**Kick-off memo: above-elbow myoelectric arm, right side**

Our client is a chain of prosthetics clinics that builds and services its own devices. Wearers wait months for bought arms and more months for repairs. The clinics want a myoelectric arm that their own benches can fit, repair and adjust. They will need about 50 a year.

**Wearer**
- The reference limb is 74 mm across and tapers toward its end. Its girth changes by about 5 mm in a day.
- The wearer puts the arm on and works it with one sound hand.
- Complete mass is at most 1.25 kg. Elbow axis to fingertip is at most 530 mm.

**Use**
- Hooked fingers carry 1 kg. Thumb and index pinch with 12.5 N.
- The hand closes within 1 s, unloaded. A held object must not drop when the battery dies.
- Fingers get knocked on furniture and must survive it.
- The elbow goes from straight to at least 100 degrees. It holds 12 N m when straight, fully bent and at several angles between. The empty forearm must not fall when it is let go.
- The hand turns from palm up to palm down and holds 1.5 N m.

**Power and surroundings**
- One charge lasts an eight-hour day.
- The clinics' medical-grade chargers give 8.4 V and 0.75 A through a 5.5 x 2.1 mm barrel plug. Charging is done off the body.
- Expect sweat inside the socket and dry everyday use outside. ISO 22523 applies, including its demands on skin contact.

**Money and means**
- Cost to make: at most 1,500 euros.
- Our workshop mills, turns, prints, saws, welds and sews. Outside firms offer sheet work, casting, moulding, forging, springs, grinding, heat treatment, plating and circuit boards.

---

### What the arm has to carry

A bag in the hooked fingers hangs at most 427 mm from the elbow axis. With the forearm level, 1 kg there gives 9.81 × 0.427 = 4.2 N m. I estimate up to 1.7 N m more from the forearm and hand. The required 12 N m is therefore about twice the daily load, which leaves something for leaning on the arm.

### An elbow moved by the sound hand

A powered elbow would have to lift 5.9 N m. A standard 65 g servo is good for 1.07 N m continuously, so it would need a reducer of about 6 to 1, and still a lock for the 12 N m. The wearer's sound hand can place the forearm, so motor and reducer would add mass and cost for nothing the brief asks. The elbow is passive, with a lock, a lift spring and a drag.

The lift spring pulls 37 N with the elbow straight and 9 N fully bent. It cannot follow the forearm's moment exactly, and I estimate up to 1.2 N m left over. A dry friction ring carries this. The hinge nut is set to 250 N, and 250 × 0.4 × 15 mm gives 1.5 N m. The inner bush's flange, pressed by the same force, adds about 0.2. Three disc springs keep the load steady as the lining wears.

### Holding 12 N m without rattle

A 5.96 mm bolt drops into one of five notches, at 0, 26, 52, 90 and 116 degrees. Its nose tapers 4 degrees a side, so it wedges without play, yet load doesn't push it out.

The notch lies about 23 mm ahead of the hinge, so the side force is 12,000 / 23 = 520 N. The guide starts 12 mm further on, and bending at its mouth is 520 × 12 / 20.8 = 300 MPa, rising to about 400 a few millimetres inside. That calls for hardened 420 stainless for bolt and plate. The front land of the printed guide sees about 17 MPa on average, and more at its edge. The slider turns into a pocket when drawn back, which frees the sound hand to move the forearm.

### One motor for four fingers

A micro servo for each finger would be light, but 0.18 N m at a 75 mm fingertip is 2.4 N even when stalled. One standard servo drives all four instead, through a rocker and four short links. A crossed link in each finger curls its tip.

The servo sits in the palm. Ahead of the electronics in the forearm, its 54 mm would use up all that is left of the length limit, and its motion would have to cross the turning wrist.

### A grip that stays shut

Holding by motor current would drain the pack and drop the object when it is empty. So the 7 mm crank always runs 161 degrees, past dead centre onto a post, and a spring in the link takes up whatever stroke the fingers don't use. At 8.85 N/mm, with 14.5 mm of preload, the spring gives 128 N. After 13.7 mm more it gives 250 N, and its 9.5 turns of 1.9 mm wire are still 0.7 mm short of solid.

The servo's hardest moment comes with the fingers held open. With the crank square to the link, (128 + 8.85 × 7) × 7 mm is 1.33 N m, and the peak just after is about 1.39. That is briefly above the rating of 1.07, but well below the stall at 3.2. A steel web carries the crank pin's outer end to a half bearing in the palm.

The link can only push. A knock on the backs of the fingers draws its rod out and folds them, and a return spring opens them again.

### Thumb and wrist

A load of 5 N across the thumb's nose, 71 mm from its axis, makes 0.35 N m, twice the micro servo's stall. The servo therefore turns the thumb by a pin in a slot. At both ends its arm stands square to the slot, so the thumb cannot turn it back. A 4 mm hinge pin takes the pinch.

A friction wrist on a 24 mm mean diameter, at a friction of 0.2, would need 1,500 / (12 × 0.2) = 625 N of clamping. A locking pin 22 mm off the axis needs to carry only 68 N. It has five notches 45 degrees apart and a button on the collar.

### A socket that closes on the limb

The socket has an 18 mm slit on its inner side and a cut across the slit's root, which frees two flaps. Two straps turn back round a ring, which doubles their pull. Foam pads 3 mm thick bring the 80 mm bore down to the limb's 74 mm. Skin electrodes are 316 stainless, for sweat and skin contact.

### Fifty a year for 1,500 euros

There are 26 different plastic pieces. Even at 3,000 euros a mould, 50 arms would carry 60 euros a piece, or 1,560 euros in all. Printing wins, and it also lets each socket follow its wearer. PETG is tough enough for knocks.

The forearm is three tubes, printed upright and joined by spigots, and their open ends give access for fitting. Phalanges are solid, with layers along the finger. Printed holes are too rough for pivots, so those are reamed, and in the fingers and thumb they run on hardened pins. The finger links are laser-cut 1.5 mm stainless with reamed eyes. The hand's motors are hobby servos, also for cost.

### Power and wiring

The charger's 8.4 V fixes a two-cell pack, here 1,500 mAh. The finger servo runs straight from it, and the thumb servo from 6 V. With both stalled they draw about 5 A, under a 6 A fuse. One rocker switch cuts everything.

Three electrode leads pass through a 10 mm way in the elbow housing to a clamp in the forearm. Eight wires to the hand run through the wrist stem's 14 mm bore, with slack for a quarter turn each way. The five board plugs all differ.

### Building and opening it

Fingers are pinned on the bench. Servos, spring link and rocker go onto one mount, which is lowered into the palm and slid back until the crank's journal lies in its bearing. The rods and rocker shaft go in from the sides, and the cover closes the hand.

The hand then enters the front housing, and a steel fork held by one screw keeps it there. Elbow, sleeve and front housing follow, then the lift spring, board, cover and battery pod. To take the hand off, open the board's cover, pull the hand's plug, undo the fork's screw and draw out the fork. The pack comes out with its pod, after its plug and two screws.

### Check against the brief

- **Mass, 1.25 kg:** not shown. My 1.1 kg is an estimate; the masses of all pieces, cables and straps must be added up, which, with their distances from the elbow, also checks the forearm's moment. If they come out over, the printed walls and infill have to shrink.
- **Length, 530 mm:** met, 476 mm at the longest finger.
- **Limb, 74 mm:** met. The 5 mm of girth is to be tested; I expect the straps to draw in 6 to 11 mm.
- **1 kg in hooked fingers:** met in the hand. At 30 mm from the knuckles it asks 0.29 N m, and the spring link holds about 1.0 there. The elbow must be locked for it, and that lock is still to be tested.
- **Pinch, 12.5 N:** to be tested. A link spring of 1.8 mm wire would push 141 N at the pinch and leave 10.5 N after pivot friction, 2 N short. The 1.9 mm one takes up 6.3 mm there and pushes 128 + 8.85 × 6.3 = 184 N, 1.3 times as hard. I expect 1.64 N m over an effective 100 mm, so about 16.4 N before friction and 10.5 × 1.3 = 13.7 N after. That is a tenth over the need, because the friction is a guess. The servo's peak of 1.39 N m is briefly above its rating, so its heating has to be tested, and so has the pinch.
- **Closing, 1 s:** met unloaded; 161 degrees at 460 degrees a second is 0.35 s.
- **Grip without power:** met once the crank is on its stop. To let go, the wearer pulls against the spring.
- **Knocks:** the fingers fold freely; breakage is to be tested.
- **Elbow travel, 100 degrees:** met, 116. The hand still doesn't reach the mouth unaided.
- **Elbow, 12 N m:** to be tested, because of the printed guide.
- **Forearm stays put:** to be tested; about 1.7 N m of drag against an estimated 1.2.
- **Wrist:** 180 degrees, met. At 1.5 N m the notch sees 68 / (3 × 3.5) = 6.5 MPa, but there are about 2.6 degrees of play; to be tested.
- **Eight hours:** to be tested. The 100 mA logic supply alone would take 15 hours to empty the pack.
- **One-handed use:** to be tested on straps, elbow slider and wrist button.
- **Charger:** met for voltage, current and plug, though the diode that keeps the charging socket dead leaves the pack a little short of full. Only the instructions keep the wearer from charging with the arm on, as is usual for myoelectric arms; the charger is medical-grade and gives just 8.4 V.
- **Sweat and ISO 22523:** to be tested. The pivots are unsealed, so the hand is for dry use. The foam, webbing and socket plastic still need grades with proof of skin compatibility.
- **Cost, 1,500 euros:** open, as it is not costed. Bought parts, outside work and bench hours need pricing before release. Printing, hobby servos, the passive elbow and the single finger drive serve it.

One more trade-off: the throat between thumb and hand is about 46 mm, too narrow for a drinking glass.

design.py (build123d, millimetres) builds the pieces and their assembly, and ends with product, the parts list, where each made piece names the folder of its shop programs. Its other words: bodies: what moves as one, the first standing still; joins: how the copies of a body hold; joints: a tree, each at 0 in the pose drawn; stops: copies that meet at the end of a range; loops: pins that close a linkage; followers: pushed along until they touch; springs: their two ends; cables: drawn only; order: each copy with the way it comes from, and how far; show: about six seconds of the product at work; stands: false if it is held, hung or bolted down; mounted: what a wall, door or bench holds; pushed: stays until it is moved on; carries: the load of its use; yearly: how many are made in a year; spec: the ratings, loads, sizes and flows of such a product; drives: what moves each axis; tools: tool points with their payload. Part 1 of 4:

FILE: design.py
"""Printed above-elbow myoelectric arm, right side: locking elbow and wrist, four linked fingers on one servo, swinging thumb."""

import functools
import math
from bisect import bisect
from itertools import accumulate

from build123d import *

# Socket, forearm and hand each have x toward the fingers, y toward the thumb's side and z outward, away from the body.

FACE_X, FACE_BACK, FACE_UP, FACE_DOWN, FACE_IN = Rot(0, 90, 0), Rot(0, -90, 0), Rot(-90, 0, 0), Rot(90, 0, 0), Rot(180, 0, 0)


def around(x, angle, r, y=0):
    """A place on a limb's round, looking outward; the angle runs from the outer side toward the thumb's side."""
    return Pos(x, y, 0) * Rot(-angle, 0, 0) * Pos(0, 0, r)


def polar(r, angle):
    return r * math.cos(math.radians(angle)), r * math.sin(math.radians(angle))


def swung(centre, r, target, long):
    """The angle of an arm of radius r whose end lies long from the target, above the line between them."""
    gap = Vector(target) - Vector(centre)
    return math.degrees(math.atan2(gap.Y, gap.X) + math.acos((gap.length**2 + r**2 - long**2) / (2 * gap.length * r)))


def sunk(seats, depth):
    return [seat * Pos(0, 0, -depth) for seat in seats]


# Fits and stock
SLIP = 0.2  # printed pieces that push together, a side
PLAY = 0.3  # printed pieces that slide, a side
PRESS, FINE_PRESS = 0.03, 0.01  # reamed plastic under its pin, and under the smallest
RUN = 0.1  # reamed pivot over its pin
SNUG = 0.03  # reamed seat through which a rod or dowel slides
LEAD_IN, TURNED_EDGE = 0.5, 0.3
CLEAR = {2.2: 2.6, 2.5: 2.9, 2.9: 3.4, 3: 3.4, 4: 4.5, 6: 6.2}
PILOT = {2.2: 1.8, 2.9: 2.3}
INSERT_LONG = {2.5: 4, 3: 4, 4: 8}
LINK_T, PLATE_T, WEBBING_T, FOAM_T, PAD_T = 1.52, 3.04, 1.5, 3, 1.5

ELBOW_BEND = 52
ELBOW_LOCKS = (0, 26, ELBOW_BEND, 90, 116)
WRIST_LOCKS = (-90, -45, 0, 45, 90)
SLEEVE_X, FRONT_X, WRIST_X, HAND_X = 94, 173, 282, 294

# Socket. Rows: x, y from, y to, z from, z to, fullness
SOCKET_Y, SOCKET_R, SOCKET_WALL, SOCKET_FOOT, SOCKET_FLOOR = 24, 43, 3, -38, 5
SOCKET_ROUND = (SOCKET_Y - SOCKET_R, SOCKET_Y + SOCKET_R, -SOCKET_R, SOCKET_R, 2)
FOOT_ROW = (SOCKET_FOOT, -10, 58, -32, 32, 2)
SOCKET_ROWS = [(-266, -15, 66, -41, 41, 2), (-240, -18, 68, -42, 42, 2), (-212, -19, 68, -43, 43, 2), (-186, *SOCKET_ROUND), (-140, *SOCKET_ROUND), (-110, *SOCKET_ROUND), (-88, -18, 59, -38, 38, 2), (-68, -16, 59, -35, 35, 2), (-50, -12, 61, -33, 33, 2), FOOT_ROW]
SOCKET_RIM = [(-90, -234), (-62, -250), (-32, -260), (-6, -261), (10, -247), (34, -219), (54, -202), (68, -214), (88, -222), (108, -206), (130, -180), (160, -174), (195, -175), (230, -190), (255, -216)]  # angle, x
SOCKET_WINDOW, WINDOW_ANGLE = [(-217, -18.5), (-215, -8), (-172, 17.5), (-172, -1), (-202, -15.5)], 35
SOCKET_VENT = [(-79, 5), (-79, 11), (-56, 10)]
HARNESS_AT = (-240, -56)  # x, angle
SLIT_X, SLIT_W = (-200, -105), 18  # the inner side is slit, so that the straps can draw it in
CROSS_CUT, CROSS_CUT_W = (102, 275), 3  # a cut across the slit's root, from angle to angle, frees two flaps
ANCHOR_AT, ANCHOR_AF = (-206, -3), 24
LEAD_D, LEAD_PITCH, LEAD_WAY_D = 1.1, 1.2, 10  # the electrodes' three screened leads and their way through the elbow
LEAD_GROOVE, LEAD_FAN = (4.2, 1.3), ((-119, -110), 74, 68)  # width and depth of their groove, and the x, first angle and wrap of the recess in which they part
LEAD_RUN = [(SOCKET_FOOT - SOCKET_FLOOR + LEAD_GROOVE[1] / 2, 56.5), (-50, 58.6), (-66, 56.6), (-88, 56.5), (-95, 58.2), (-103, 62.6), (-108, 64.2)]  # x, y along the wall
GROMMET = (8, 1.5, 5, 12, 1.8, 0.8)  # blind grommet: hole, panel, bore, flange, flange thickness, skin
GROMMET_SEAT = Pos(SOCKET_FOOT, SOCKET_Y, 0) * FACE_X
FOOT_SEATS = [Pos(SOCKET_FOOT - SOCKET_FLOOR, SOCKET_Y + y, z) * FACE_BACK for y in (-14, 14) for z in (-14, 14)]
FOOT_DOWELS = [Pos(SOCKET_FOOT - SOCKET_FLOOR + 0.5, SOCKET_Y, z) * FACE_X for z in (-23, 23)]
STRAP_X, STRAP_W, STRAP_R = -142.5, 50, SOCKET_R + 0.05
STRAP_SLOTS = (25, -11)
STRAP_WRAP, STRAP_FLAT, STRAP_FOLD, STRAP_RETURN = (112, 188.3), 2, 170, 8
STRAP_FOLD_R = SOCKET_WALL / 2 + 0.2
STRAP_RING = (3, 52, 12)  # wire, inner length and width. Both straps turn back round it, which doubles the pull on the flaps
STRAP_LOOP = [(180, STRAP_RING[0] / 2 + 0.05), STRAP_FLAT, (35, 37)]
TAIL_R = STRAP_R + WEBBING_T + 0.05
TAIL_ROWS = [(166, -167, -118), (200, -165, -116), (268, -145, -101), (325, -167, -137)]  # angle, x from, x to
TAB_ROWS = [(26, -127, -118), (90, -124, -97), (112, -160, -112), (132, -167, -118)]
LINER_R, LINER_W = SOCKET_R - SOCKET_WALL - 0.05, 52
LINER_FROM, LINER_WRAP, KEYHOLE = (46, 202), 118, (8, 3.5)
ELECTRODE_AT = [(-155, 80), (-133, 100), (-144, 136)]  # x, angle: two over the biceps and the reference
ELECTRODE_D, ELECTRODE_STEM, ELECTRODE_DOME, ELECTRODE_RIM, ELECTRODE_TAP, TAG_T, TAG_L = 15, 7, 4, 1, 4, 0.3, 10
ELECTRODE_SEATS = [around(x, angle, SOCKET_R - SLIP, SOCKET_Y) for x, angle in ELECTRODE_AT]
ELECTRODE_GRIP = SOCKET_WALL - 2 * SLIP
END_PAD_D = 50

# Elbow
KNUCKLE_ROWS = [FOOT_ROW, (-27, -14, 55, -31, 31, 2.2), (-15, -18, 51, -29, 29, 2.5), (18, -19, 47, -27, 27, 2.7)]
KNUCKLE_FOLDS, FOLD_W, FOLD_DEEP = [[(-27, 3), (-22, 17), (-11, 31)], [(-33, 22), (-29, 31), (-22, 39)]], 3.5, 1.5
BARREL_R, BARREL_Z, HUB_D, FORK_Z, LUG_R = 20, 23.5, 18, 26, 18
SPACER_D, SPACER_BORE, SPACER_L, SPACER_SLIDE, CHEEK_Z = 9.93, 6.2, 60.8, 10, 31  # the elbow's axle: pressed into the inner cheek, and free to slide in the outer
ELBOW_BUSH = (10, 12, 10, 18, 1)  # bore, outside, length, flange, flange thickness
BUSH_SEATS = [Pos(0, 0, BARREL_Z), FACE_IN * Pos(0, 0, FORK_Z - ELBOW_BUSH[4])]  # the inner flange bears on its cheek
# The hinge bolt draws the cheeks together through three disc springs. Its nut, set to 250 N, gives a drag of 1.7 N m between lining and plate, which carries what the lift spring leaves
DRAG_RING, DRAG_PLATE, DRAG_PILOT = (25, 35, 1.5), (25, 35, 1), 0.4  # bore, outside, thickness
WASHER, DISC, DISCS = (6.4, 18, 1.6), (6.2, 12.5, 0.5, 0.63), 3  # ISO 7093 M6; DIN 2093 B 12.5 and its height under load
WASHER_SEATS = [Pos(0, 0, CHEEK_Z - 0.4), FACE_IN * Pos(0, 0, CHEEK_Z)]
BOLT_SEAT, DISC_SEAT = sunk(WASHER_SEATS, -WASHER[2])
NUT_SEAT = DISC_SEAT * Pos(0, 0, DISCS * DISC[3])
PLATE_Z, PLATE_R, HORN_R, HORN_W, NOTCH_X, NOTCH_SPARE = -17.5, 28, 34, 7, 20, 1
PLATE_HOLES, PLATE_DOWELS = ([polar(14, first + angle) for angle in (0, 120, 240)] for first in (-10, 50))
PLATE_SEATS = [Pos(x, y, PLATE_Z - PLATE_T) * FACE_IN for x, y in PLATE_HOLES]
LOCK_Y, LOCK_Z, LOCK_D, LOCK_BORE, LOCK_L, LOCK_EDGE, LOCK_TRAVEL = -10, -19, 5.96, 6, 50, 0.4, 8
NOSE_L, NOSE_TAPER = 8, math.tan(math.radians(4))  # the bolt's nose wedges in its notch, and no load pushes it out
NOSE_R = LOCK_D / 2 - NOSE_L * NOSE_TAPER
GUIDE_X, GUIDE_W, SLIDER_X, SLIDER_LAND, SLIDER_STEM = 35, 14, 50, -40, (10, 8.6)  # on the inner side
SLIDER_PAD, SLIDER_PARK = (28, 13), 10  # drawn back and tipped by this angle, the slider stays in a pocket and leaves the wearer's hand free
SLIDER_SEAT = Pos(SLIDER_X, LOCK_Y, LOCK_Z - 13.5) * FACE_IN
LEAD_WAY = [(-12, SOCKET_Y, 4), (21, 17, 4)]
POST_Z, POST_D, POST_HEAD, POST_L, POST_NECK, POST_GROOVE, POST_THREAD = 46, 6, 7, 9.5, 4, 6, 8
UPPER_POST, LOWER_POST = (-205, -2), (46, 30)
# Springs: wire, outside, active coils, free length, fitted length
LOCK_SPRING = (0.6, 5.8, 10, 23.5, 19)  # 4 to 11 N
WRIST_SPRING = (0.4, 3.6, 10, 17, 14)
OVERLOAD_SPRING = (1.9, 14.5, 7.5, 47, 32.5)  # valve spring wire, shot-peened and preset: 128 N as fitted, 250 N at the end of its travel
RETURN_COIL, RETURN_TENSION = (0.7, 6.3, 25, 27), 3.5  # close-wound with this initial tension, it pulls the fingers open with 9 to 16 N, also palm down

# Forearm
REAR_ROWS = [(-20, -42, 42, -40, 40, 2.5), (25, -42, 42, -41, 41, 2.5), (68, -42, 42, -42, 42, 2.5), (SLEEVE_X, -41, 41, -41, 41, 2)]
REAR_SIDE = [(0, LUG_R), (30, 17), (42, 21), (53, 21), (63, 46), (125, 46), (125, -46), (8, -46), (-9, -22), (-7, -10)]
REAR_WALL, WALL = 3, 2.4
EAR = ((44, 35, 17.5), (43, 20, 11.5))
EAR_Z, SCOOP = 37.5, (38.5, 36.5)
HEEL_STEP, HEEL_DEEP = [(-16, -17), (10, -19), (14, -28), (28, -38), (28, -48), (-16, -48)], 1
REAR_MARKS, MARK_D = [(38, 3), (23, -11.5)], 2.5
CLAMP_X, CLAMP_ANGLE, CLAMP_R, CLAMP_PITCH, CLAMP_GRIP = 51, -72, 41.5, 14, 3.5
CLAMP_SEATS = [around(CLAMP_X + s * CLAMP_PITCH / 2, CLAMP_ANGLE, CLAMP_R) for s in (-1, 1)]
SLEEVE_R = (41, 37)
REAR_SPIGOT, FRONT_SPIGOT = (37.4, 21), (34.2, 13)  # radius, length
SPIGOT_WALL = 2
SLEEVE_SEATS = [around(x, angle + half, 39.6) for x, angle in ((100, -34), (110, -44)) for half in (0, 180)]
SLEEVE_GRIP = 2.4
FRONT_PROFILE = [(FRONT_X, 37), (212, 33.5), (235, 31.5), (248, 30), (WRIST_X, 27.5)]
JOINT_X, JOINT_CLEAR = 180, 3.6  # coarse holes, for five M3 on one round
BOX_X, BOX_L, BOX_W, BOX_TILT, BOX_TOP, BOX_WALL = 140, 66, 60, 18, 43, 2
BOX = around(0, BOX_TILT, 0)
HATCH_W, HOOD_L, HOOD_W, HOOD_TOP, HOOD_WIRES, SKIRT_Z = 40, 14, 22, 41, (-7, 7), (29.5, 23.5)
HOOD_FLOOR, HOOD_SLIT = 36.5, 1.2  # the switch's made-up lead is pressed in from the sides
JOINT_ANGLES = (BOX_TILT + 90, BOX_TILT + 180, -20)
JOINT_SEATS = [around(JOINT_X, angle, 35.7) for angle in JOINT_ANGLES]
HOOD_SEAT = around(JOINT_X, BOX_TILT, HOOD_TOP - 1)
JOINT_INSERTS = [around(JOINT_X, angle, FRONT_SPIGOT[0] - SLIP) for angle in (*JOINT_ANGLES, BOX_TILT, 270)]
LID_SEATS = [BOX * Pos(x, 23.8, BOX_TOP) for x in (131, 163)]
SKIRT_SEATS = [BOX * Pos(x, -BOX_W / 2, 35.5) * FACE_DOWN for x in (122, 162)]
LAMPS_AT = [(136, 14), (158, 14)]
BOARD_X, BOARD_Z, BOARD_L, BOARD_W, BOARD_T, BOARD_R, BOARD_HOLE_D = 142, 8, 54, 38, 1.6, 2, 2.7
BOARD = BOX * Pos(BOARD_X, 0, BOARD_Z)
BOARD_HOLES = [(x, y) for x in (-23, 23) for y in (-15, 15)]
BOARD_SEATS = [BOARD * Pos(x, y, BOARD_T) for x, y in BOARD_HOLES]
SERIES = {"XH": (2.5, 4.9, (-3.4, 2.35), 7, 9.8, 0.64, 1), "PH": (2, 3.9, (-2.8, 1.7), 6, 8, 0.5, 0.8), "Nano-Fit": (2.5, 3.44, (-1.74, 1.74), 9, 15, 0.6, 1.2)}  # pitch, length beyond the end pins, depth, height, height with plug, pin, hole
NANO_PEG, NANO_LATCH = (-1.34, 1.3), (5.2, -4.6)  # the peg's place and hole; the latch's width and reach
HEADERS = {"Supply": ("Nano-Fit", 4, 5.5, -14, 0), "Switch": ("Nano-Fit", 2, 15.5, -14, 0), "Hand": ("Nano-Fit", 8, 22, 0, 90), "Gauge": ("XH", 3, -6, -15, 0), "Electrode": ("PH", 4, -23, 0, 90)}  # series, ways, x, y, turn: no plug fits another header
RECESS_X, RECESS_Y, RECESS_Z, RECESS_FLOOR = (190, 237), (-11, 14), 25, 4
SWITCH_AT, SWITCH_RIM, SWITCH_CUT, SWITCH_DEPTH, SWITCH_TABS, SWITCH_TILT = (215.5, 4.5), (21, 15, 2), (19.2, 13), 12.5, (0, 7), 10  # rocker switch 21 x 15
BEZEL_X, BEZEL_T, BEZEL_GUARD, TAB_X, TAB_Y, TAB_W = (195, 236), 2, 31.5, 224.5, -16, 8
BEZEL_SEATS = [Pos(x, y, RECESS_Z + BEZEL_T) for x, y in ((232, 6), (TAB_X, TAB_Y + TAB_W / 2))]
STRIP = Pos(258.5, 0, 27) * Rot(0, 4.5, 0)
STRIP_L, STRIP_W, STRIP_T = 39, 9, 3  # the bezel of the charge gauge
GAUGE_X, PIPE_D = [-9.5 + 5 * k for k in range(6)], 3
LED_STRIP, LED_CHIP, LED_FLOOR = (30, 5, 0.4), (2, 0.9), -1.6
LED_X = sum(GAUGE_X) / len(GAUGE_X)
STRIP_SEAT = STRIP * Pos(-15.5, 0, STRIP_T)
POD_X, POD_RIM, POD_Y, POD_W, POD_WALL = (FRONT_X, 244), (-32.6, -24.6), -48.5, 40, 2
PACK, PACK_X = (52, 16.5, 34), 214.5  # two cells 803450
POD_SEATS, POD_GRIP, POD_LEAD_Z = [around(JOINT_X, 270, 40), around(248.5, 270, 32)], 2.3, 13
PLUG_X, PLUG_Y, PLUG_BODY = 271.5, -28.5, (17, 6.5, 9)
INLET, INLET_PINS, INLET_NOSE = (10.2, 9, 5.2), (1.6, 3, 5), 6  # XT30 with board pins: body, then diameter, length and pitch of the pins
INLET_X = PLUG_X - 2.5
CHARGE_X, CHARGE_R, CHARGE_PANEL = 203, 32, 3  # the pack is charged in its pod, through a socket on the inner side
CHARGE = around(CHARGE_X, 180, CHARGE_R)
JACK_NECK, JACK_FLANGE, JACK_NUT, JACK_MOUTH, JACK_TAG, JACK_TAGS = (12, 11, 14), (13.8, 2), (14, 4.3), (6.3, 10, 2), (2.2, 0.4, 4.5), (0, -4, 4)  # barrel socket 5.5 x 2.1, M12; the neck's diameter, flats and length

# Wrist
END_WALL, STEM_D, STEM_BORE, STEM_X, STEM_FLANGE, STEM_PILOT = 6, 19.95, 14, 259, (42, 2.5), (18, 3)
WRIST_BUSH = (20, 23, 16.5, 30, 1.5)
COLLAR_X, COLLAR_R = WRIST_X + 0.75, 26
WRIST_SHIM, WAVE_WASHER = (20, 28, 0.5), (20.3, 28, 0.3, 1)  # bore, outside, thickness, working height. It is 1.9 high when free, and so takes up -0.7 to +0.9 of the printed lengths
WAVE_X = COLLAR_X - WRIST_SHIM[2] - WAVE_WASHER[3]
BUSH_X = WAVE_X - WRIST_SHIM[2] - WRIST_BUSH[4]
BUSH_END = BUSH_X + WRIST_BUSH[4] - WRIST_BUSH[2] - 0.5  # the boss stands beyond the bush, and the keeper bears on it alone
KEEPER_X, KEEPER_W, KEEPER_LEG, KEEPER_NECK = BUSH_END - LINK_T, 26, 7, -20  # a fork that slides into the stem's groove from the inner side
KEEPER_Z, KEEPER_TAB, KEEPER_BEND = -27.5, (12, 10), 2  # its bent tab, wide and long
KEEPER_PATH = [KEEPER_LEG - KEEPER_Z - LINK_T - KEEPER_BEND, (90, KEEPER_BEND), KEEPER_TAB[1]]
KEEPER_SEAT = Pos(KEEPER_X - 8, 0, KEEPER_Z) * FACE_IN
GROOVE_X, STEM_GROOVE = KEEPER_X, (17, 1.85)
COLLAR_HOLES = [polar(18, angle) for angle in (25, 155, 205, 335)]
COLLAR_SEATS = [Pos(COLLAR_X + 3.5, y, z) * FACE_BACK for y, z in COLLAR_HOLES]
BUTTON_W, BUTTON_Z, BUTTON_TRAVEL, BUTTON_PIN_R, BUTTON_SPRING_Y, BUTTON_SPRING_Z = 17, (19, 29.5), 3.5, 22, 5, 12
BUTTON_X = (COLLAR_X + PLAY, HAND_X - STEM_FLANGE[1] - PLAY)
TRACK_DEEP, TRACK_W, TRACK_END, WRIST_NOTCH = 4, 4, 89, 3.4

# Hand. Rows: x, y from, y to, z from, z to, fullness of back and palm, widest line
PALM_ROWS = [(0, -26, 26, -26, 26, (2, 2), 0), (12, -29, 33, -25, 26, (2.3, 2.4), 0), (24, -36, 40, -24, 26, (2.6, 2.9), 0), (37, -42, 45, -23, 25, (2.7, 3.2), 0), (51, -46, 45, -22, 25, (2.8, 3.6), 0), (68, -47, 45, -21, 24, (2.9, 3.8), 0), (85, -46, 45, -20, 22, (3.1, 3.8), 0), (104, -44, 45, -18, 14, (3.3, 3.8), 0)]
LOBE_ROWS = [(36, 24, 41, -10, 6, 3, -2), (50, 22, 49, -20, 14, 3.2, -2), (64, 22, 52, -21.5, 17, 3.4, -2), (80, 22, 52, -19, 17, 3.4, -2), (92, 22, 51, -16, 16, 3.4, -2)]
HAND_WALL, PARTING, BULKHEAD, PALM_FRONT = 2.2, 4, 9, 93
COVER_EDGE = [(88, 54), (91, 42), (97, 30), (100.5, 15), (102, 0), (100.5, -18), (97, -30), (91.5, -39), (89, -50)]
DIMPLE, DIMPLE_SIZE = Pos(40, 26, 22.5) * Rot(-24, 0, 4) * Pos(0, 0, 9.5), (34, 12)
COVER_SEATS = [Pos(5, y, 19.3) for y in (-14, 14)]
COVER_GRIP = 2
FINGER_Y = [36.5 - 23.5 * k for k in range(4)]
KNUCKLE_X, SHAFT_X, PHALANX_L = 103, 81, 35
KNUCKLE_Z = -6  # so that the index meets the thumb
LEVER_R, COUPLER_R, FINGER_BEND = 9.5, 7, 90
LEVER, ANCHOR, CURL = polar(LEVER_R, 90 + FINGER_BEND / 2), polar(COUPLER_R, 270 - FINGER_BEND / 2), polar(COUPLER_R, 90 + FINGER_BEND / 2)
COUPLER_L = math.hypot(PHALANX_L, CURL[1] - ANCHOR[1])
PIN_D, CURL_PIN_D, PIN_L, CURL_PIN_L, EYE_R, LINK_SLOT = 3, 2, 16, 8, 3.5, 2.2
KNURL_L = 2.5  # each pin and rod of the hand bites into one of its seats with a straight knurl
FINGER_W, LUG_W, TONGUE_W, JOINT_R, SEAM_X, TIP_FLAT = 18, 10.8, 9, 5.1, 2.5, -5.5
STOP_LEAN = 90 + FINGER_BEND / 2 + math.degrees(math.acos((JOINT_R - EYE_R) / LEVER_R))  # the back of a finger's lever
PHALANX_ROWS = [(7, -9, 9, -8.5, 8.5, 3), (22, -8.8, 8.8, -8.5, 8.4, 3), (42, -7.8, 7.8, -8, 7.4, 3)]
TIPS = {"index": (33, 0), "middle": (40, -1.5), "ring": (31, 3), "little": (44, 6.5)}  # length, drift toward the thumb
INDEX_LOBES = ((25, 9.5), (33, 7.5))
TIP_PAD, PALM_PAD, PALM_PAD_AT = (16, 8), (28, 44), Pos(68, -6, -22) * Rot(0, -3, 0) * FACE_IN
KNUCKLE_ROD_Y, ROD_Y = (FINGER_Y[3] - FINGER_W / 2, FINGER_Y[0] + FINGER_W / 2), (FINGER_Y[3] - 4, FINGER_Y[0] + 4)
ROD_KNURL_D, KNUCKLE_KNURL, CROSS_KNURL = PIN_D + SNUG + PRESS, 4.5, 0.5  # the band that is knurled, and how far it lies from each rod's end
ROD_GAP = (-5.5, 8)  # the rocker has no eye in the middle, where no reamer reaches
SHAFT_D, SHAFT_Y, SHAFT_TAP, ROCKER_Y, ROCKER_HUB, COVER_EAR = 5, (-43, 48), 8, (-39.2, 43.7), 4.5, (10, 2)
SHAFT_SEATS = [Pos(SHAFT_X, SHAFT_Y[0] - COVER_EAR[1], 0) * FACE_DOWN, Pos(SHAFT_X, SHAFT_Y[1] + COVER_EAR[1], 0) * FACE_UP]
MODE_BUTTON = Pos(13.5, 27.5, -2) * FACE_UP

# Servos: case length, width, length over the ears, hole pitch, top, bottom, axis from the end, collar diameter and height, spline diameter and height
STANDARD_SERVO = (40.4, 20, 54.5, 49.5, 10, 26.7, 10.1, 13, 1.6, 5.9, 3.8)
MICRO_SERVO = (22.8, 12.2, 32.3, 27.8, 6.8, 15.9, 6.1, 11.6, 4, 4.8, 3)
EAR_T, STANDARD_TEETH, MICRO_TEETH, TOOTH_H = 2.5, 25, 21, 0.3
SERVO_X, SERVO_Y, SERVO_Z, CRANK_R, HORN_TOP, HORN_D = 32, -2, 2, 7, 19, 20
HORN_Y = SERVO_Y + HORN_TOP
FINGER_SERVO = Location(Plane((SERVO_X, SERVO_Y, SERVO_Z), x_dir=(-1, 0, 0), z_dir=(0, 1, 0)))
SERVO_SEATS = [FINGER_SERVO * Pos(STANDARD_SERVO[6] - STANDARD_SERVO[0] / 2 + s * STANDARD_SERVO[3] / 2, y, EAR_T) for s in (-1, 1) for y in (-5, 5)]

# Rocker. Its push pin trails its cross rod, so that the link's lever grows from 7 to 10 as the fingers close and its spring unwinds
ROD, PUSH_ARM, RETURN_ARM = (10, 120), (10.5, 146), (10.5, 162)  # radius and angle of the cross rod, the push pin and the return spring's pin
SHAFT_AT = Vector(SHAFT_X, 0)
CROSS_ROD, PUSH_PIN, RETURN_PIN = (tuple(SHAFT_AT + polar(*arm))[:2] for arm in (ROD, PUSH_ARM, RETURN_ARM))
LEVER_OPEN, LEVER_SHUT = ((KNUCKLE_X + way * LEVER[0], KNUCKLE_Z + LEVER[1]) for way in (1, -1))
DRIVE_L, DRIVE_BOW = math.dist(CROSS_ROD, LEVER_OPEN), 0.8
DRIVE_LEAN = math.degrees(math.asin((LEVER_OPEN[1] - CROSS_ROD[1]) / DRIVE_L))
ROCKER_SWING = ROD[1] - swung(SHAFT_AT, ROD[0], LEVER_SHUT, DRIVE_L)

# Grip: the crank runs past dead centre onto a stop, where the sprung link holds it with no current. The link takes up what stroke the fingers don't use
CRANK_AT = Vector(SERVO_X, SERVO_Z)
PUSH_SHUT = SHAFT_AT + polar(PUSH_ARM[0], PUSH_ARM[1] - ROCKER_SWING) - CRANK_AT
PUSH_L, PUSH_SLOPE, FIST, HUB_FLAT = PUSH_SHUT.length - CRANK_R, math.degrees(math.atan2(PUSH_SHUT.Y, PUSH_SHUT.X)), 161, 220
CRANK_OPEN = swung(CRANK_AT, CRANK_R, PUSH_PIN, PUSH_L)
CRANK_PIN, CRANK_STOP = (CRANK_AT + polar(CRANK_R, angle) for angle in (CRANK_OPEN, CRANK_OPEN - FIST))
CRANK_PIN_D, CRANK_PIN_BORE, CRANK_PIN_EDGE, CRANK_FOOT, EYE_D, EYE_FLAT = 5, 3.1, 0.2, (6, 3.4), 15, 4.2
CRANK_PIN_L = CRANK_FOOT[1] + EYE_FLAT + EYE_D / 2 + 2 * SLIP
PUSH_Y, PUSH_SEAT, PUSH_TRAVEL, PUSH_BAR, PUSH_TAIL, PUSH_RIM = HORN_Y + CRANK_FOOT[1] + SLIP + EYE_FLAT, 4.6, 13.7, (10.2, 4.4), 6, 1.2
PUSH = Pos(CRANK_PIN.X, PUSH_Y, CRANK_PIN.Y) * Rot(0, -math.degrees(math.asin((PUSH_PIN[1] - CRANK_PIN.Y) / PUSH_L)), 0)
# The link only pushes: fingers that are knocked on the back draw its rod out, fold, and are opened again by the return spring
PUSH_HEAD, PUSH_NOSE, PUSH_STEM, PUSH_BORE, FOLD_TRAVEL = (6, 9, 7), 2.8, (4.5, 20), 5, 13.5  # the head's length, width and height
RETURN_Y, RETURN_ANCHOR, RETURN_LEAN, RETURN_PIN_L, RETURN_PROUD = -32.6, (40, -7), 30, 12, 4  # the anchor leans away, and the hook lies under its head
ANCHOR_HEAD = (5.2, 2.1)  # ISO 8746
RETURN_POST = Pos(RETURN_ANCHOR[0], RETURN_Y, RETURN_ANCHOR[1]) * Rot(0, -RETURN_LEAN, 0)
RETURN_HOOK, RETURN_SPAN = PIN_D / 2 + RETURN_COIL[0], math.dist(RETURN_ANCHOR, RETURN_PIN)
RETURN_SPRING = (*RETURN_COIL, round(RETURN_SPAN + 2 * RETURN_HOOK, 1))
RETURN_SLOPE = math.degrees(math.asin((RETURN_PIN[1] - RETURN_ANCHOR[1]) / RETURN_SPAN))
RETURN = Pos(RETURN_ANCHOR[0], RETURN_Y, RETURN_ANCHOR[1]) * Rot(0, 90 - RETURN_SLOPE, 0) * Pos(0, 0, -RETURN_HOOK)
# The link always presses the crank toward the wrist. A web carries its outer end to a journal in a half bearing of the palm, against which the mount is slid before it is screwed down
WEB_T, WEB_R, JOURNAL, JOURNAL_Y = 2.66, 4.5, (4, 8), HORN_Y + CRANK_PIN_L
MOUNT_Z, MOUNT_T, MOUNT_POST, MICRO_X, MICRO_FRAME, STOP_X, STOP_Y = -14.5, 3.5, 8, 62.5, 5.2, (35, 41), 22
MOUNT_SEATS = [Pos(x, y, MOUNT_Z + MOUNT_T) for x, y in ((16.5, 10), (66.5, 8), (66.5, -14))]
# Over the thumb's opening a rib of the palm ties the half bearing to the rocker's shaft, and rises into the cover. The ear of the thumb's servo goes down through a gap in it
TIE_GAP_X, TIE_GAP_Y, TIE_R, TIE_RISE_X, TIE_TOP, SHAFT_EYE = (58.5, 71), 47.5, 10, (44, 88), 8, 12

# Thumb. Its axis rises toward the fingers, so that its nose, swung in, stands square before the index pad. Rows, from that axis: back edge, inner edge, half thickness
THUMB_Y, THUMB_Z, THUMB_TILT, THUMB_SWING = 36, -27.5, 15, 90
THUMB = Pos(0, THUMB_Y, THUMB_Z) * Rot(0, -THUMB_TILT, 0)
THUMB_HUB, THUMB_FLATS, THUMB_X, THUMB_PIN, HEEL_X, LUG_X, THUMB_LUG = 8.5, 10.5, (31, 47.2), (4, 20), 24, (35.3, 39.7), 5.5  # a hinge pin takes the pinch, and the hub's flats end the swing
NOSE_AT, NOSE_LEAN, NOSE_W, NOSE_PAD_D = (100, 70.6), THUMB_TILT + 2, 12, 10.5
NOSE_ROW = (*((NOSE_AT[0] + x, NOSE_AT[1] + y) for x, y in (polar(way * NOSE_W / 2, NOSE_LEAN + 90) for way in (1, -1))), 5.6)
THUMB_ROWS = [((32, 3), (57, 3), 8), ((33, 19), (58, 18), 9), ((35.5, 35), (58, 30), 9.5), ((41, 51), (60.5, 40), 9.5), ((53, 62), (67.5, 47.5), 9.5), ((70.5, 71), (79.5, 53.5), 9), ((86, 76), (92, 58.5), 8.5), ((94.5, 77.3), (99, 62.3), 7.2), NOSE_ROW]
THUMB_PAD_AT, THUMB_PAD_PATH, THUMB_PAD_T, THUMB_PAD_W = (58, 20), [10, (65, 23), 29], 3, 11
RIBS, RIB_PITCH, RIB_NOTCH = 6, 11, (9, 1.6)  # count and angle of the ribs beside the pad; length and width of the notches between them
# The servo swings the thumb by a pin in a slot, as in a Geneva drive. At both ends its arm stands square to the slot, so that no load on the thumb can turn it
SWING_R, SWING_PIN, SWING_LOBE, SWING_ENTRY = 7.5, (3.8, 2), (10, 3.2, 38), 4.5  # the pin is a cap screw's head; the lobe's radius, length and half angle
SWING_END = 59  # the palm's opening ends just ahead of the thumb
SWING_Y, SLOT_ANGLE = -SWING_R / math.sin(math.radians(THUMB_SWING / 2)), 180 + THUMB_SWING / 2
THUMB_SERVO = THUMB * Location(Plane((MICRO_X, SWING_Y, 0), x_dir=(0, -1, 0), z_dir=(-1, 0, 0)))
THUMB_CRANK = THUMB_SERVO * Rot(0, 0, SLOT_ANGLE)
MICRO_SEATS = [THUMB_SERVO * Pos(MICRO_SERVO[6] - MICRO_SERVO[0] / 2 + s * MICRO_SERVO[3] / 2, 0, EAR_T) for s in (-1, 1)]
MICRO_HORN = (3.6, 2.4, 2.5, 15)  # hub radius, tip radius, thickness, top
THUMB_PIVOT = THUMB * Pos(HEEL_X, 0, 0) * FACE_BACK
BALL_ROWS = [(10, -26, -16, 4, 12, 2.2), (24, -24, 3, -6, 12, 2.5), (32, -24, 6.5, -10, 10, 2.6), (46, -24, 4, -12, 8, 2.6), (60, -22, 4, -9.5, 6, 2.6), (72, -18, 2, -8, 2, 2.4)]  # the ball of the thumb, along its axis

FOREARM = Pos(0, 0, -POD_Y) * Rot(90, 0, 0)
UPPER_ARM = FOREARM * Rot(0, 0, -ELBOW_BEND)
HAND = FOREARM * Pos(HAND_X, 0, 0)
LIFT_FROM = (UPPER_ARM * Pos(*UPPER_POST, POST_Z + POST_GROOVE)).position
LIFT_TO = (FOREARM * Pos(*LOWER_POST, POST_Z + POST_GROOVE)).position
LIFT_WAY = (LIFT_TO - LIFT_FROM).normalized()
LIFT_WIRE = 1.3
HOOK_BACK = (POST_NECK + LIFT_WIRE) / 2  # the hooks reach round the posts
LIFT_SPRING = (LIFT_WIRE, 11, 90, 135, round((LIFT_TO - LIFT_FROM).length + 2 * HOOK_BACK, 1))  # 37 N with the elbow straight, 9 N fully bent


def section(x, y0, y1, z0, z1, n, mid):
    """The outline across X at x: y0 to y1 wide at height mid, z0 to z1 high. n: 2 an ellipse, 3 full; (above, below) if they differ."""
    y, half, edges = (y0 + y1) / 2, (y1 - y0) / 2, []
    for high, power in zip((z1 - mid, z0 - mid), n if isinstance(n, tuple) else (n, n)):
        turns = [k * math.pi / 400 for k in range(401)]
        rise = [abs(math.sin(t)) ** (2 / power) if 0 < k < 400 else 0 for k, t in enumerate(turns)]
        fine = [Vector(x, y + half * math.copysign(abs(math.cos(t)) ** (2 / power), math.cos(t)), mid + high * r) for t, r in zip(turns, rise)]
        run = [0, *accumulate((b - a).length for a, b in zip(fine, fine[1:]))]
        spots = [(bisect(run, s := run[-1] * k / 12) - 1, s) for k in range(1, 12)]
        points = [fine[0], *(fine[i] + (fine[i + 1] - fine[i]) * ((s - run[i]) / (run[i + 1] - run[i])) for i, s in spots), fine[-1]]
        ways = [Vector(0, 0, way * high).normalized() * (run[-1] / 12) for way in (1, -1)]
        edges.append(Edge.make_spline(points, ways, parameters=list(range(13)), scale=False))
    return Wire(edges)


def rounded(row, depth, how):
    """Rows that close an end over depth: a "dome", or "flat" with an edge of that radius."""
    x, y0, y1, z0, z1, n, mid = row
    y, out = (y0 + y1) / 2, []
    for f in (1, 0.99, 0.97, 0.93, 0.87, 0.8, 0.7, 0.6, 0.5, 0.4, 0.3, 0.2, 0.12):
        size, edge = (f, 0) if how == "dome" else (1, depth * (1 - f))
        out.append((x - depth * (1 - math.sqrt(1 - f * f)), y + (y0 - y) * size + edge, y + (y1 - y) * size - edge, mid + (z0 - mid) * size + edge, mid + (z1 - mid) * size - edge, n, mid))
    return out


def even(rows):
    """Rows at even steps, on curves that pass through the given ones and never overshoot them."""
    flat = [(*r[:5], *(r[5] if isinstance(r[5], tuple) else (r[5], r[5])), r[6]) for r in rows]
    steps = [math.hypot(b[0] - a[0], max(abs(v - u) for u, v in zip(a[1:5], b[1:5]))) for a, b in zip(flat, flat[1:])]
    rates = [[(v - u) / h for u, v in zip(a, b)] for a, b, h in zip(flat, flat[1:], steps)]
    slopes = [rates[0], *([2 * p * q / (p + q) if p * q > 0 else 0 for p, q in zip(a, b)] for a, b in zip(rates, rates[1:])), rates[-1]]
    out, count = [], min(max(round(sum(steps) / 8), 18), 30)
    for i in range(count):
        s, k = i * sum(steps) / (count - 1), 0
        while k < len(steps) - 1 and s > steps[k]:
            s, k = s - steps[k], k + 1
        t, h = s / steps[k], steps[k]
        r = [(1 + 2 * t) * (1 - t) ** 2 * a + t * (1 - t) ** 2 * h * p + t * t * (3 - 2 * t) * b + t * t * (t - 1) * h * q for a, b, p, q in zip(flat[k], flat[k + 1], slopes[k], slopes[k + 1])]
        out.append((*r[:5], (r[5], r[6]), r[7]))
    return out


def body(rows, wall=0.0, end=None):
    """A smooth solid along X through rows; end: (depth, "dome" or "flat") closes its far end. With wall: the room inside, which runs past open ends."""
    rows = [(*r[:6], r[6] if len(r) > 6 else (r[3] + r[4]) / 2) for r in rows]
    if wall:
        near = [(rows[max(k - 1, 0)], rows[min(k + 1, len(rows) - 1)]) for k in range(len(rows))]
        rows = [(r[0], *(r[i] + wall * math.hypot(1, (b[i] - a[i]) / (b[0] - a[0])) * (1 if i % 2 else -1) for i in range(1, 5)), *r[5:]) for r, (a, b) in zip(rows, near)]
        rows[0], rows[-1] = (rows[0][0] - 1, *rows[0][1:]), (rows[-1][0] + (-wall if end else 1), *rows[-1][1:])
    if end:
        rows = rows[:-1] + rounded(rows[-1], max(end[0] - wall, 1), end[1])
    return Solid.make_loft([section(*r) for r in even(rows)])


def block(x, y, z, mode=Mode.ADD, at=Location()):
    """A box between two values on each axis."""
    with Locations(at * Pos(sum(x) / 2, sum(y) / 2, sum(z) / 2)):
        Box(abs(x[1] - x[0]), abs(y[1] - y[0]), abs(z[1] - z[0]), mode=mode)


def span(middle, size):
    return middle - size / 2, middle + size / 2


def boss(seats, d, low, high, mode=Mode.ADD):
    with Locations(*sunk(seats, -(low + high) / 2)):
        Cylinder(d / 2, high - low, mode=mode)


def bore(seats, d, low, high):
    boss(seats, d, low, high, Mode.SUBTRACT)


def mouth(seats, d, size=LEAD_IN):
    """The lead-in of a hole."""
    with Locations(*sunk(seats, size)):
        Cone(d / 2 - 0.05, d / 2 + size + 0.05, size + 0.1, align=(Align.CENTER, Align.CENTER, Align.MIN), mode=Mode.SUBTRACT)


def screw_holes(seats, d, grip, head, above=6):
    """Clearance holes under spot faces."""
    bore(seats, CLEAR[d], -grip - 0.5, 0.5)
    bore(seats, head, 0, above)


def countersinks(seats, d, grip):
    bore(seats, CLEAR[d], -grip - 0.5, 0)
    with Locations(*seats):
        Cone(d / 2, 1.12 * d, 0.62 * d, align=(Align.CENTER, Align.CENTER, Align.MAX), mode=Mode.SUBTRACT)
    bore(seats, 2.24 * d, 0, 1.5)


def insert_holes(seats, d, spare=1.5):
    bore(seats, d + 1, -INSERT_LONG[d] - spare, 0.6)


def lobes(a, b):
    """Two circles (x, y, radius) and what lies between their tangents."""
    way, lean = math.atan2(b[1] - a[1], b[0] - a[0]), math.acos((a[2] - b[2]) / math.dist(a[:2], b[:2]))
    Polygon(*[(x + r * math.cos(way + s * lean), y + r * math.sin(way + s * lean)) for (x, y, r), s in ((a, -1), (b, -1), (b, 1), (a, 1))], align=None)
    for x, y, r in (a, b):
        with Locations((x, y)):
            Circle(r)


def outline(points, r=0, mode=Mode.ADD):
    face = Face(Wire.make_polygon(points))
    face = face if face.normal_at().Z > 0 else -face
    add(face.fillet_2d(r, face.vertices()) if r else face, mode=mode)


def sector(at, x, half, floor):
    """Cuts a wedge with radial sides along X: half degrees to each side of the frame's z, outward from a flat floor."""
    slope = math.tan(math.radians(half))
    face = Face(Wire.make_polygon([(x[0], side * slope * z, z) for z, side in ((floor, -1), (50, -1), (50, 1), (floor, 1))]))
    add(at * Solid.extrude(face, (x[1] - x[0], 0, 0)), mode=Mode.SUBTRACT)


def turned(profile, axis=Axis.Z):
    """The half section (radius, length) revolved."""
    with BuildPart() as piece:
        with BuildSketch(Plane.XZ if axis == Axis.Z else Plane.XY):
            outline(profile if axis == Axis.Z else [(x, r) for r, x in profile])
        revolve(axis=axis)
    return piece.part


def band(start, heading, path, thick):
    """The edge of a bent strip. path: straight lengths and (angle, radius) bends to the right; the strip lies left of it."""
    at, right, left = Vector(*start), [], []
    for step in path:
        side = Vector(*polar(1, heading + 90))
        if isinstance(step, tuple):
            angle, r = step
            centre = at - side * r
            for edges, radius in ((right, r), (left, r + thick)):
                edges.append(Edge.make_three_point_arc(*[centre + Vector(*polar(radius, heading + 90 - angle * f)) for f in (0, 0.5, 1)]))
            heading -= angle
        else:
            for edges, off in ((right, 0), (left, thick)):
                edges.append(Edge.make_line(at + side * off, at + side * off + Vector(*polar(step, heading))))
        at = right[-1] @ 1
    face = Face(Wire([*right, Edge.make_line(at, left[-1] @ 1), *left, Edge.make_line(right[0] @ 0, left[0] @ 0)]))
    return face if face.normal_at().Z > 0 else -face


# ---- Socket ----

SOCKET_SECTION = Plane((0, SOCKET_Y, 0), x_dir=(0, 0, 1), z_dir=(-1, 0, 0))  # its angles are those of around()


def make_socket():
    slot, (wide, deep) = STRAP_FOLD_R + WEBBING_T + 0.8, LEAD_GROOVE
    with BuildPart() as room:
        add(body(SOCKET_ROWS, SOCKET_WALL))
        split(bisect_by=Plane.YZ.offset(SOCKET_FOOT - SOCKET_FLOOR), keep=Keep.BOTTOM)
    with BuildPart() as socket:
        add(body(SOCKET_ROWS))
        with BuildSketch(Plane.XY.offset(POST_Z)):  # the lift spring's anchor
            with Locations(ANCHOR_AT):
                RegularPolygon(ANCHOR_AF / 2, 6, major_radius=False, rotation=20)
        extrude(amount=-POST_Z + 12, taper=-4)
        add(room.part, mode=Mode.SUBTRACT)
        rim = [Edge.make_spline([around(x, angle, r, SOCKET_Y).position for angle, x in SOCKET_RIM], periodic=True, parameters=[angle for angle, _ in SOCKET_RIM] + [SOCKET_RIM[0][0] + 360]) for r in (28, 56)]
        add(max(socket.solid().split(Face.make_surface_from_curves(*rim), Keep.ALL), key=lambda piece: piece.volume), mode=Mode.REPLACE)
        with BuildSketch(Plane(around(0, WINDOW_ANGLE, 25, SOCKET_Y))):
            outline(SOCKET_WINDOW, 1.5)
        extrude(amount=25, mode=Mode.SUBTRACT)
        with BuildSketch():
            outline(SOCKET_VENT, 0.8)
        extrude(amount=60, mode=Mode.SUBTRACT)
        bore([around(*HARNESS_AT, SOCKET_R, SOCKET_Y)], 5, -10, 5)
        with BuildSketch():
            edge = [(SLIT_X[0], SLIT_W / 2), (SLIT_X[1] - 6, SLIT_W / 2), (SLIT_X[1], SLIT_W / 2 + 6)]
            outline([(x, SOCKET_Y + way * y) for way in (1, -1) for x, y in edge[::way]])
        extrude(amount=-50, mode=Mode.SUBTRACT)
        with BuildSketch(Plane(around(SLIT_X[1], CROSS_CUT[0], SOCKET_R, SOCKET_Y) * FACE_UP)):
            Rectangle(CROSS_CUT_W, 20)
        revolve(axis=Axis((0, SOCKET_Y, 0), (-1, 0, 0)), revolution_arc=CROSS_CUT[1] - CROSS_CUT[0], mode=Mode.SUBTRACT)
        bore([around(SLIT_X[1], angle, SOCKET_R, SOCKET_Y) for angle in CROSS_CUT], CROSS_CUT_W + 2, -10, 5)  # round ends, from which no crack starts
        for angle, way in zip(STRAP_SLOTS, (-1, 1)):
            block(span(STRAP_X, STRAP_W + 1.5), (way * STRAP_FLAT, way * (STRAP_FLAT + slot)), (-8, 3), Mode.SUBTRACT, around(0, angle, SOCKET_R, SOCKET_Y))
        countersinks(ELECTRODE_SEATS, 3, SOCKET_WALL)
        for seat in sunk(ELECTRODE_SEATS, ELECTRODE_GRIP):  # lands for the solder tags
            block((-4.5, TAG_L + 1), span(0, 8), (-2, 0), Mode.SUBTRACT, seat)
        bore(FOOT_SEATS, CLEAR[4], -SOCKET_FLOOR - 1, 1)
        bore(FOOT_DOWELS, 4 + SLIP, -1, SOCKET_FLOOR)
        insert_holes([Pos(*UPPER_POST, POST_Z)], 4, 1)
        bore([GROMMET_SEAT], GROMMET[0], -SOCKET_FLOOR, 1)
        bore([GROMMET_SEAT], GROMMET[3] + 1, -SOCKET_FLOOR - 1, -GROMMET[1])
        with BuildSketch():  # the leads lie in this groove and recess, bedded flush in silicone
            run = [*LEAD_RUN, (LEAD_FAN[0][1] - 1, SOCKET_Y + SOCKET_R - SOCKET_WALL + deep / 2)]
            outline([(run[0][0] + deep / 2, SOCKET_Y), (run[0][0] + deep / 2, run[0][1]), *((x, y + deep / 2) for x, y in run), (run[-1][0], SOCKET_Y)])
        extrude(amount=wide / 2, both=True, mode=Mode.SUBTRACT)
        with BuildSketch(SOCKET_SECTION.offset(-LEAD_FAN[0][1])):
            end, r = LEAD_FAN[1] + LEAD_FAN[2], SOCKET_R - SOCKET_WALL - deep
            add(band(polar(r, end), end - 90, [(LEAD_FAN[2], r)], 2 * deep))
        extrude(amount=LEAD_FAN[0][1] - LEAD_FAN[0][0], mode=Mode.SUBTRACT)
    return socket.part


def strap_path(wrap):
    return [STRAP_FLAT, (wrap, STRAP_R), STRAP_FLAT, (STRAP_FOLD, STRAP_FOLD_R), STRAP_RETURN]


def strap(wrap):
    """Turns back round the ring at one end. The other goes down through its slot and is glued inside; between them it slides on the socket."""
    with BuildPart() as piece:
        with BuildSketch():
            add(band((-STRAP_FLAT, STRAP_R), 0, strap_path(wrap), WEBBING_T))
            add(band((-STRAP_FLAT, STRAP_R + WEBBING_T), 180, STRAP_LOOP, WEBBING_T))
        extrude(amount=STRAP_W / 2, both=True)
    return piece.part


def make_front_strap():
    return strap(STRAP_WRAP[0])


def make_rear_strap():
    return strap(STRAP_WRAP[1])


def hook_tape(marks):
    """Sewn to a strap's turned end, it is pulled tight and pressed down on that strap."""
    with BuildPart() as tape:
        for a, b in zip(marks, marks[1:]):
            rows = [[u + (v - u) * k / 12 for u, v in zip(a, b)] for k in range(13)]
            add(Solid.make_loft([Wire.make_polygon([(around(x, angle, r, SOCKET_Y)).position for x, r in ((x0, TAIL_R), (x1, TAIL_R), (x1, TAIL_R + WEBBING_T), (x0, TAIL_R + WEBBING_T))]) for angle, x0, x1 in rows]))
    return tape.part


def make_strap_tail():
    return hook_tape(TAIL_ROWS)


def make_strap_tab():
    return hook_tape(TAB_ROWS)


def liner(start, electrodes=()):
    with BuildPart() as pad:
        with BuildSketch(SOCKET_SECTION.offset(-STRAP_X)):
            add(band(polar(LINER_R - FOAM_T, start + LINER_WRAP), start + LINER_WRAP - 90, [(LINER_WRAP, LINER_R - FOAM_T)], FOAM_T))
        extrude(amount=LINER_W / 2, both=True)
        for seat in electrodes:  # a keyhole for each electrode and its wire
            bore([seat], KEYHOLE[0], -10, 0)
            block((0, LINER_W), span(0, KEYHOLE[1]), (-10, 0), Mode.SUBTRACT, seat)
    return pad.part


def make_front_liner():
    return liner(LINER_FROM[0], ELECTRODE_SEATS)


def make_rear_liner():
    return liner(LINER_FROM[1])


def make_end_pad():
    with BuildPart() as pad:
        with BuildSketch():
            Circle(END_PAD_D / 2)
            with Locations(*[(seat.position.Y - SOCKET_Y, seat.position.Z) for seat in FOOT_SEATS]):
                Circle(4, mode=Mode.SUBTRACT)
        extrude(amount=FOAM_T)
    return pad.part


def make_electrode():
    with BuildPart() as electrode:
        with BuildSketch(Plane.XZ):
            with BuildLine():
                rim = Polyline((0, FOAM_T + ELECTRODE_DOME), (0, 0), (ELECTRODE_STEM / 2, 0), (ELECTRODE_STEM / 2, FOAM_T), (ELECTRODE_D / 2, FOAM_T), (ELECTRODE_D / 2, FOAM_T + ELECTRODE_RIM))
                TangentArc(rim @ 0, rim @ 1, tangent=(1, 0))
            make_face()
        revolve(axis=Axis.Z)
        bore([Location()], 3, 0, ELECTRODE_TAP)
        bore([Location()], 2.5, 0, ELECTRODE_TAP + 0.9)
    return electrode.part

# ---- Elbow ----


def make_elbow_housing():
    hinge = [Location()]
    with BuildPart() as folds:  # two folds in the outer face
        with BuildSketch():
            for fold in KNUCKLE_FOLDS:
                SlotArc(Edge.make_spline(fold), FOLD_W)
        extrude(amount=40)
        add(body(KNUCKLE_ROWS, FOLD_DEEP), mode=Mode.SUBTRACT)
    with BuildPart() as housing:
        add(body(KNUCKLE_ROWS, end=(23, "dome")))
        add(folds.part, mode=Mode.SUBTRACT)
        with BuildSketch(Plane.XY.offset(LOCK_Z + GUIDE_W / 2 + 1)):  # room for the lock's guide
            outline([(0, 0), polar(80, ELBOW_LOCKS[-1] + 3), (60, 70), (60, -60), (0, -60)])
        extrude(amount=-30, mode=Mode.SUBTRACT)
        boss(hinge, 2 * BARREL_R, PLATE_Z, BARREL_Z)
        block((-24, 40), (-40, 70), (PLATE_Z, -40), Mode.SUBTRACT)
        with BuildSketch(Plane.XY.offset(BARREL_Z)):  # a flat, over which the fork slides on
            lobes((0, 0, LUG_R + 0.5), (*polar(30, ELBOW_BEND), LUG_R + 0.5))
        extrude(amount=15, mode=Mode.SUBTRACT)
        boss(hinge, DRAG_RING[0] - 2 * SLIP, BARREL_Z, BARREL_Z + 2 * DRAG_PILOT)  # centres the drag ring
        bore(hinge, ELBOW_BUSH[3] + 2 * PLAY, BARREL_Z, FORK_Z)
        boss(hinge, HUB_D, BUSH_SEATS[1].position.Z, PLATE_Z)
        bore(hinge, ELBOW_BUSH[1], -40, 40)
        mouth(BUSH_SEATS, ELBOW_BUSH[1])
        bore([Pos(x, y, PLATE_Z) for x, y in PLATE_DOWELS], 4 - PRESS, 0, 12 - PLATE_T)
        insert_holes(sunk(PLATE_SEATS, PLATE_T), 4, 2)
        insert_holes(sunk(FOOT_SEATS, SOCKET_FLOOR), 4, 1.5)
        bore(FOOT_DOWELS, 4 - PRESS, 0, 12)
        with BuildSketch(Plane.XY):  # hollow
            outline([(SOCKET_FOOT, SOCKET_Y), (SOCKET_FOOT, SOCKET_Y + 13), (-16, SOCKET_Y + 13), (-3, SOCKET_Y)])
        revolve(axis=Axis((0, SOCKET_Y, 0), (1, 0, 0)), mode=Mode.SUBTRACT)
        start, end = (Vector(at) for at in LEAD_WAY)
        bore([Location(Plane(start, z_dir=end - start))], LEAD_WAY_D, -6, 45)
    return housing.part


def make_index_plate():
    first, last = ELBOW_LOCKS[0], ELBOW_LOCKS[-1]
    flank = [(NOTCH_X + x, NOSE_R + x * NOSE_TAPER) for x in (-NOTCH_SPARE, HORN_R - NOTCH_X)]
    with BuildSketch() as notch:
        outline([*flank, *((x, -y) for x, y in flank[::-1])], 0.5)
        Rectangle(2 * HORN_R, LOCK_BORE + RUN, mode=Mode.INTERSECT)
    with BuildPart() as plate:
        with BuildSketch():
            outline([(0, 0), polar(60, first - 42), polar(60, 40), polar(60, last - 8)])
            Circle(PLATE_R, mode=Mode.INTERSECT)
            Circle(BARREL_R - 0.5)
            for angle, way in ((first, -1), (last, 1)):  # the horns end the travel even with the bolt drawn
                with Locations(Rot(0, 0, angle) * Pos(0, LOCK_Y + way * (HORN_W / 2 + 2), 0)):
                    Rectangle(HORN_R, HORN_W, align=(Align.MIN, Align.CENTER))
            Circle(HORN_R, mode=Mode.INTERSECT)
            with Locations(*[Rot(0, 0, angle) * Pos(0, LOCK_Y, 0) for angle in ELBOW_LOCKS]):
                add(notch.sketch, mode=Mode.SUBTRACT)
            Circle(HUB_D / 2 + SLIP, mode=Mode.SUBTRACT)
            for holes, d in ((PLATE_HOLES, CLEAR[4]), (PLATE_DOWELS, 4 + SNUG)):
                with Locations(*holes):
                    Circle(d / 2, mode=Mode.SUBTRACT)
        extrude(amount=PLATE_T)
    return plate.part


def make_elbow_spacer():
    r, edge = SPACER_D / 2, TURNED_EDGE
    return turned([(SPACER_BORE / 2, 0), (r - edge, 0), (r, edge), (r, SPACER_L - edge), (r - edge, SPACER_L), (SPACER_BORE / 2, SPACER_L)])


LOCK_TAP_AT = SLIDER_X - NOTCH_X


def make_lock_bolt():
    r, edge = LOCK_D / 2, LOCK_EDGE
    with BuildPart() as bolt:
        add(turned([(0, 0), (NOSE_R - edge, 0), (NOSE_R + edge * NOSE_TAPER, edge), (r, NOSE_L), (r, LOCK_L - edge), (r - edge, LOCK_L), (0, LOCK_L)]))
        bore([Pos(0, 0, LOCK_TAP_AT) * FACE_X], 3, -LOCK_D, LOCK_D)
    return bolt.part


def make_lock_slider():
    top = SLIDER_LAND - PLAY
    with BuildPart() as slider:
        with BuildSketch(Plane.XY.offset(top)):
            with Locations((SLIDER_X, LOCK_Y)):
                RectangleRounded(*SLIDER_PAD, 4)
        extrude(amount=-4)
        with Locations(*[Pos(SLIDER_X + x, LOCK_Y, top - 4.4) * FACE_UP for x in (-10, -6.5, 6.5, 10)]):  # grip for the thumb
            Cylinder(1.1, GUIDE_W, mode=Mode.SUBTRACT)
        block(span(SLIDER_X, SLIDER_STEM[0]), span(LOCK_Y, SLIDER_STEM[1]), (top, LOCK_Z - 1.5))
        bore([Pos(0, LOCK_Y, LOCK_Z) * FACE_X], LOCK_D, 0, SLEEVE_X)
        screw_holes([SLIDER_SEAT], 3, 13, 5.9, 14)
    return slider.part


def coil(wire, outer, coils, free, fitted):
    with BuildPart() as spring:
        with BuildSketch():
            Circle(outer / 2)
            Circle(outer / 2 - wire, mode=Mode.SUBTRACT)
        extrude(amount=fitted)
    return spring.part


def make_lift_spring():
    with BuildPart() as spring:
        add(coil(*LIFT_SPRING))
        bore([Pos(0, 0, z) * FACE_UP for z in (HOOK_BACK, LIFT_SPRING[4] - HOOK_BACK)], POST_HEAD, -10, 10)  # the posts pass through its hooks
    return spring.part


def make_lock_spring():
    return coil(*LOCK_SPRING)


def make_wrist_spring():
    return coil(*WRIST_SPRING)


def make_overload_spring():
    return coil(*OVERLOAD_SPRING)


def make_return_spring():
    with BuildPart() as spring:
        add(coil(*RETURN_SPRING))
        bore([RETURN.inverse() * RETURN_POST, Pos(0, 0, RETURN_HOOK + RETURN_SPAN) * FACE_UP], PIN_D, -10, 10)  # the pins pass through its hooks
    return spring.part


# ---- Forearm ----


def make_rear_forearm():
    hinge, lock, back = [Location()], Pos(0, LOCK_Y, LOCK_Z), SLIDER_X + LOCK_TRAVEL
    clamp, inserts = around(CLAMP_X, CLAMP_ANGLE, CLAMP_R - CLAMP_GRIP), sunk(SLEEVE_SEATS, SLEEVE_GRIP)
    with BuildPart() as room:
        add(body(REAR_ROWS, REAR_WALL))
        bore(hinge, 2 * LUG_R - 1, FORK_Z, 45)
        bore(hinge, 2 * LUG_R - 1, -45, -FORK_Z)
        block((GUIDE_X, SLEEVE_X - 1), (-45, LOCK_Y + GUIDE_W / 2), (LOCK_Z + GUIDE_W / 2, -45), Mode.SUBTRACT)  # the lock's guide fills the corner, and so bears on two walls
        block(span(0, CLAMP_PITCH + 9), span(0, 9), (0, 8), Mode.SUBTRACT, clamp)
        bore([Pos(SLEEVE_X, 0, 0) * FACE_X], 100, -3, 2)
    with BuildPart() as relief:  # the step at the heel, and two small marks
        with BuildSketch():
            outline(HEEL_STEP, 2)
            with Locations(*REAR_MARKS):
                Circle(MARK_D / 2)
        extrude(amount=50)
        add(body(REAR_ROWS, HEEL_DEEP), mode=Mode.SUBTRACT)
    with BuildPart() as forearm:
        add(body(REAR_ROWS))
        add(relief.part, mode=Mode.SUBTRACT)
        add(room.part, mode=Mode.SUBTRACT)
        boss([Pos(SLEEVE_X, 0, 0) * FACE_X], 2 * REAR_SPIGOT[0], 0, REAR_SPIGOT[1])
        chamfer(forearm.faces().sort_by(Axis.X)[-1].edges(), 0.8)
        bore([Pos(SLEEVE_X, 0, 0) * FACE_X], 2 * (REAR_SPIGOT[0] - SPIGOT_WALL), 0, REAR_SPIGOT[1])
        with BuildSketch(Plane.YZ.offset(SLEEVE_X)):  # the bulkhead's opening passes by the guide
            Circle(REAR_SPIGOT[0] - SPIGOT_WALL - 0.5)
            with Locations((LOCK_Y + GUIDE_W / 2, LOCK_Z + GUIDE_W / 2)):
                Rectangle(40, 40, align=(Align.MAX, Align.MAX), mode=Mode.SUBTRACT)
        extrude(amount=-4, mode=Mode.SUBTRACT)
        with BuildSketch():
            outline(REAR_SIDE, 3)
            Circle(LUG_R)
        extrude(amount=50, both=True, mode=Mode.INTERSECT)
        with BuildSketch(Plane(Rot(0, 0, -ELBOW_LOCKS[-1]) * Pos(SOCKET_FOOT + 8, SOCKET_Y, 0) * FACE_BACK)):  # the socket folds into this scoop
            Ellipse(SCOOP[1], SCOOP[0])
        extrude(amount=90, mode=Mode.SUBTRACT)
        with BuildSketch(Plane.XY.offset(EAR_Z)):
            lobes(*EAR)
        extrude(amount=POST_Z - EAR_Z)
        chamfer(forearm.faces().sort_by(Axis.Z)[-1].edges(), 1.2)
        sector(BOX, (BOX_X - BOX_L / 2, 130), 44, 20)
        boss(inserts, 8, -5, -0.4)
        insert_holes(inserts, 3)
        boss(hinge, DRAG_PLATE[0] - 2 * SLIP, FORK_Z - DRAG_PILOT, FORK_Z)
        bore(hinge, SPACER_D - PRESS, -50, 0)
        bore(hinge, SPACER_SLIDE, 0, 50)
        bore(WASHER_SEATS, WASHER[1] + 2 * PLAY, 0, 15)
        mouth(WASHER_SEATS[:1], SPACER_SLIDE, 0.3)
        mouth([Pos(0, 0, -FORK_Z)], SPACER_D)
        bore([lock * FACE_X], LOCK_BORE, GUIDE_X - 1, NOTCH_X + LOCK_L + LOCK_SPRING[4])
        mouth([Pos(GUIDE_X, LOCK_Y, LOCK_Z) * FACE_BACK], LOCK_BORE)
        for front, tip in ((SLIDER_X - NOTCH_SPARE, 0), (back - PLAY, -SLIDER_PARK)):  # the slider's slot and land, then its pocket
            at = lock * Rot(tip, 0, 0)
            block((front - SLIDER_STEM[0] / 2, back + SLIDER_STEM[0] / 2), span(0, SLIDER_STEM[1] + 2 * PLAY), (-1, -30), Mode.SUBTRACT, at)
            block((front - SLIDER_PAD[0] / 2 - 0.5, back + SLIDER_PAD[0] / 2 + 1), span(0, SLIDER_PAD[1] + 2 * PLAY), (SLIDER_LAND - LOCK_Z, -30), Mode.SUBTRACT, at)
        bore([Pos(*LOWER_POST, POST_Z)], 5, EAR_Z - POST_Z - 0.1, 1)
        screw_holes(CLAMP_SEATS, 2.9, CLAMP_GRIP, 6.4)
    return forearm.part
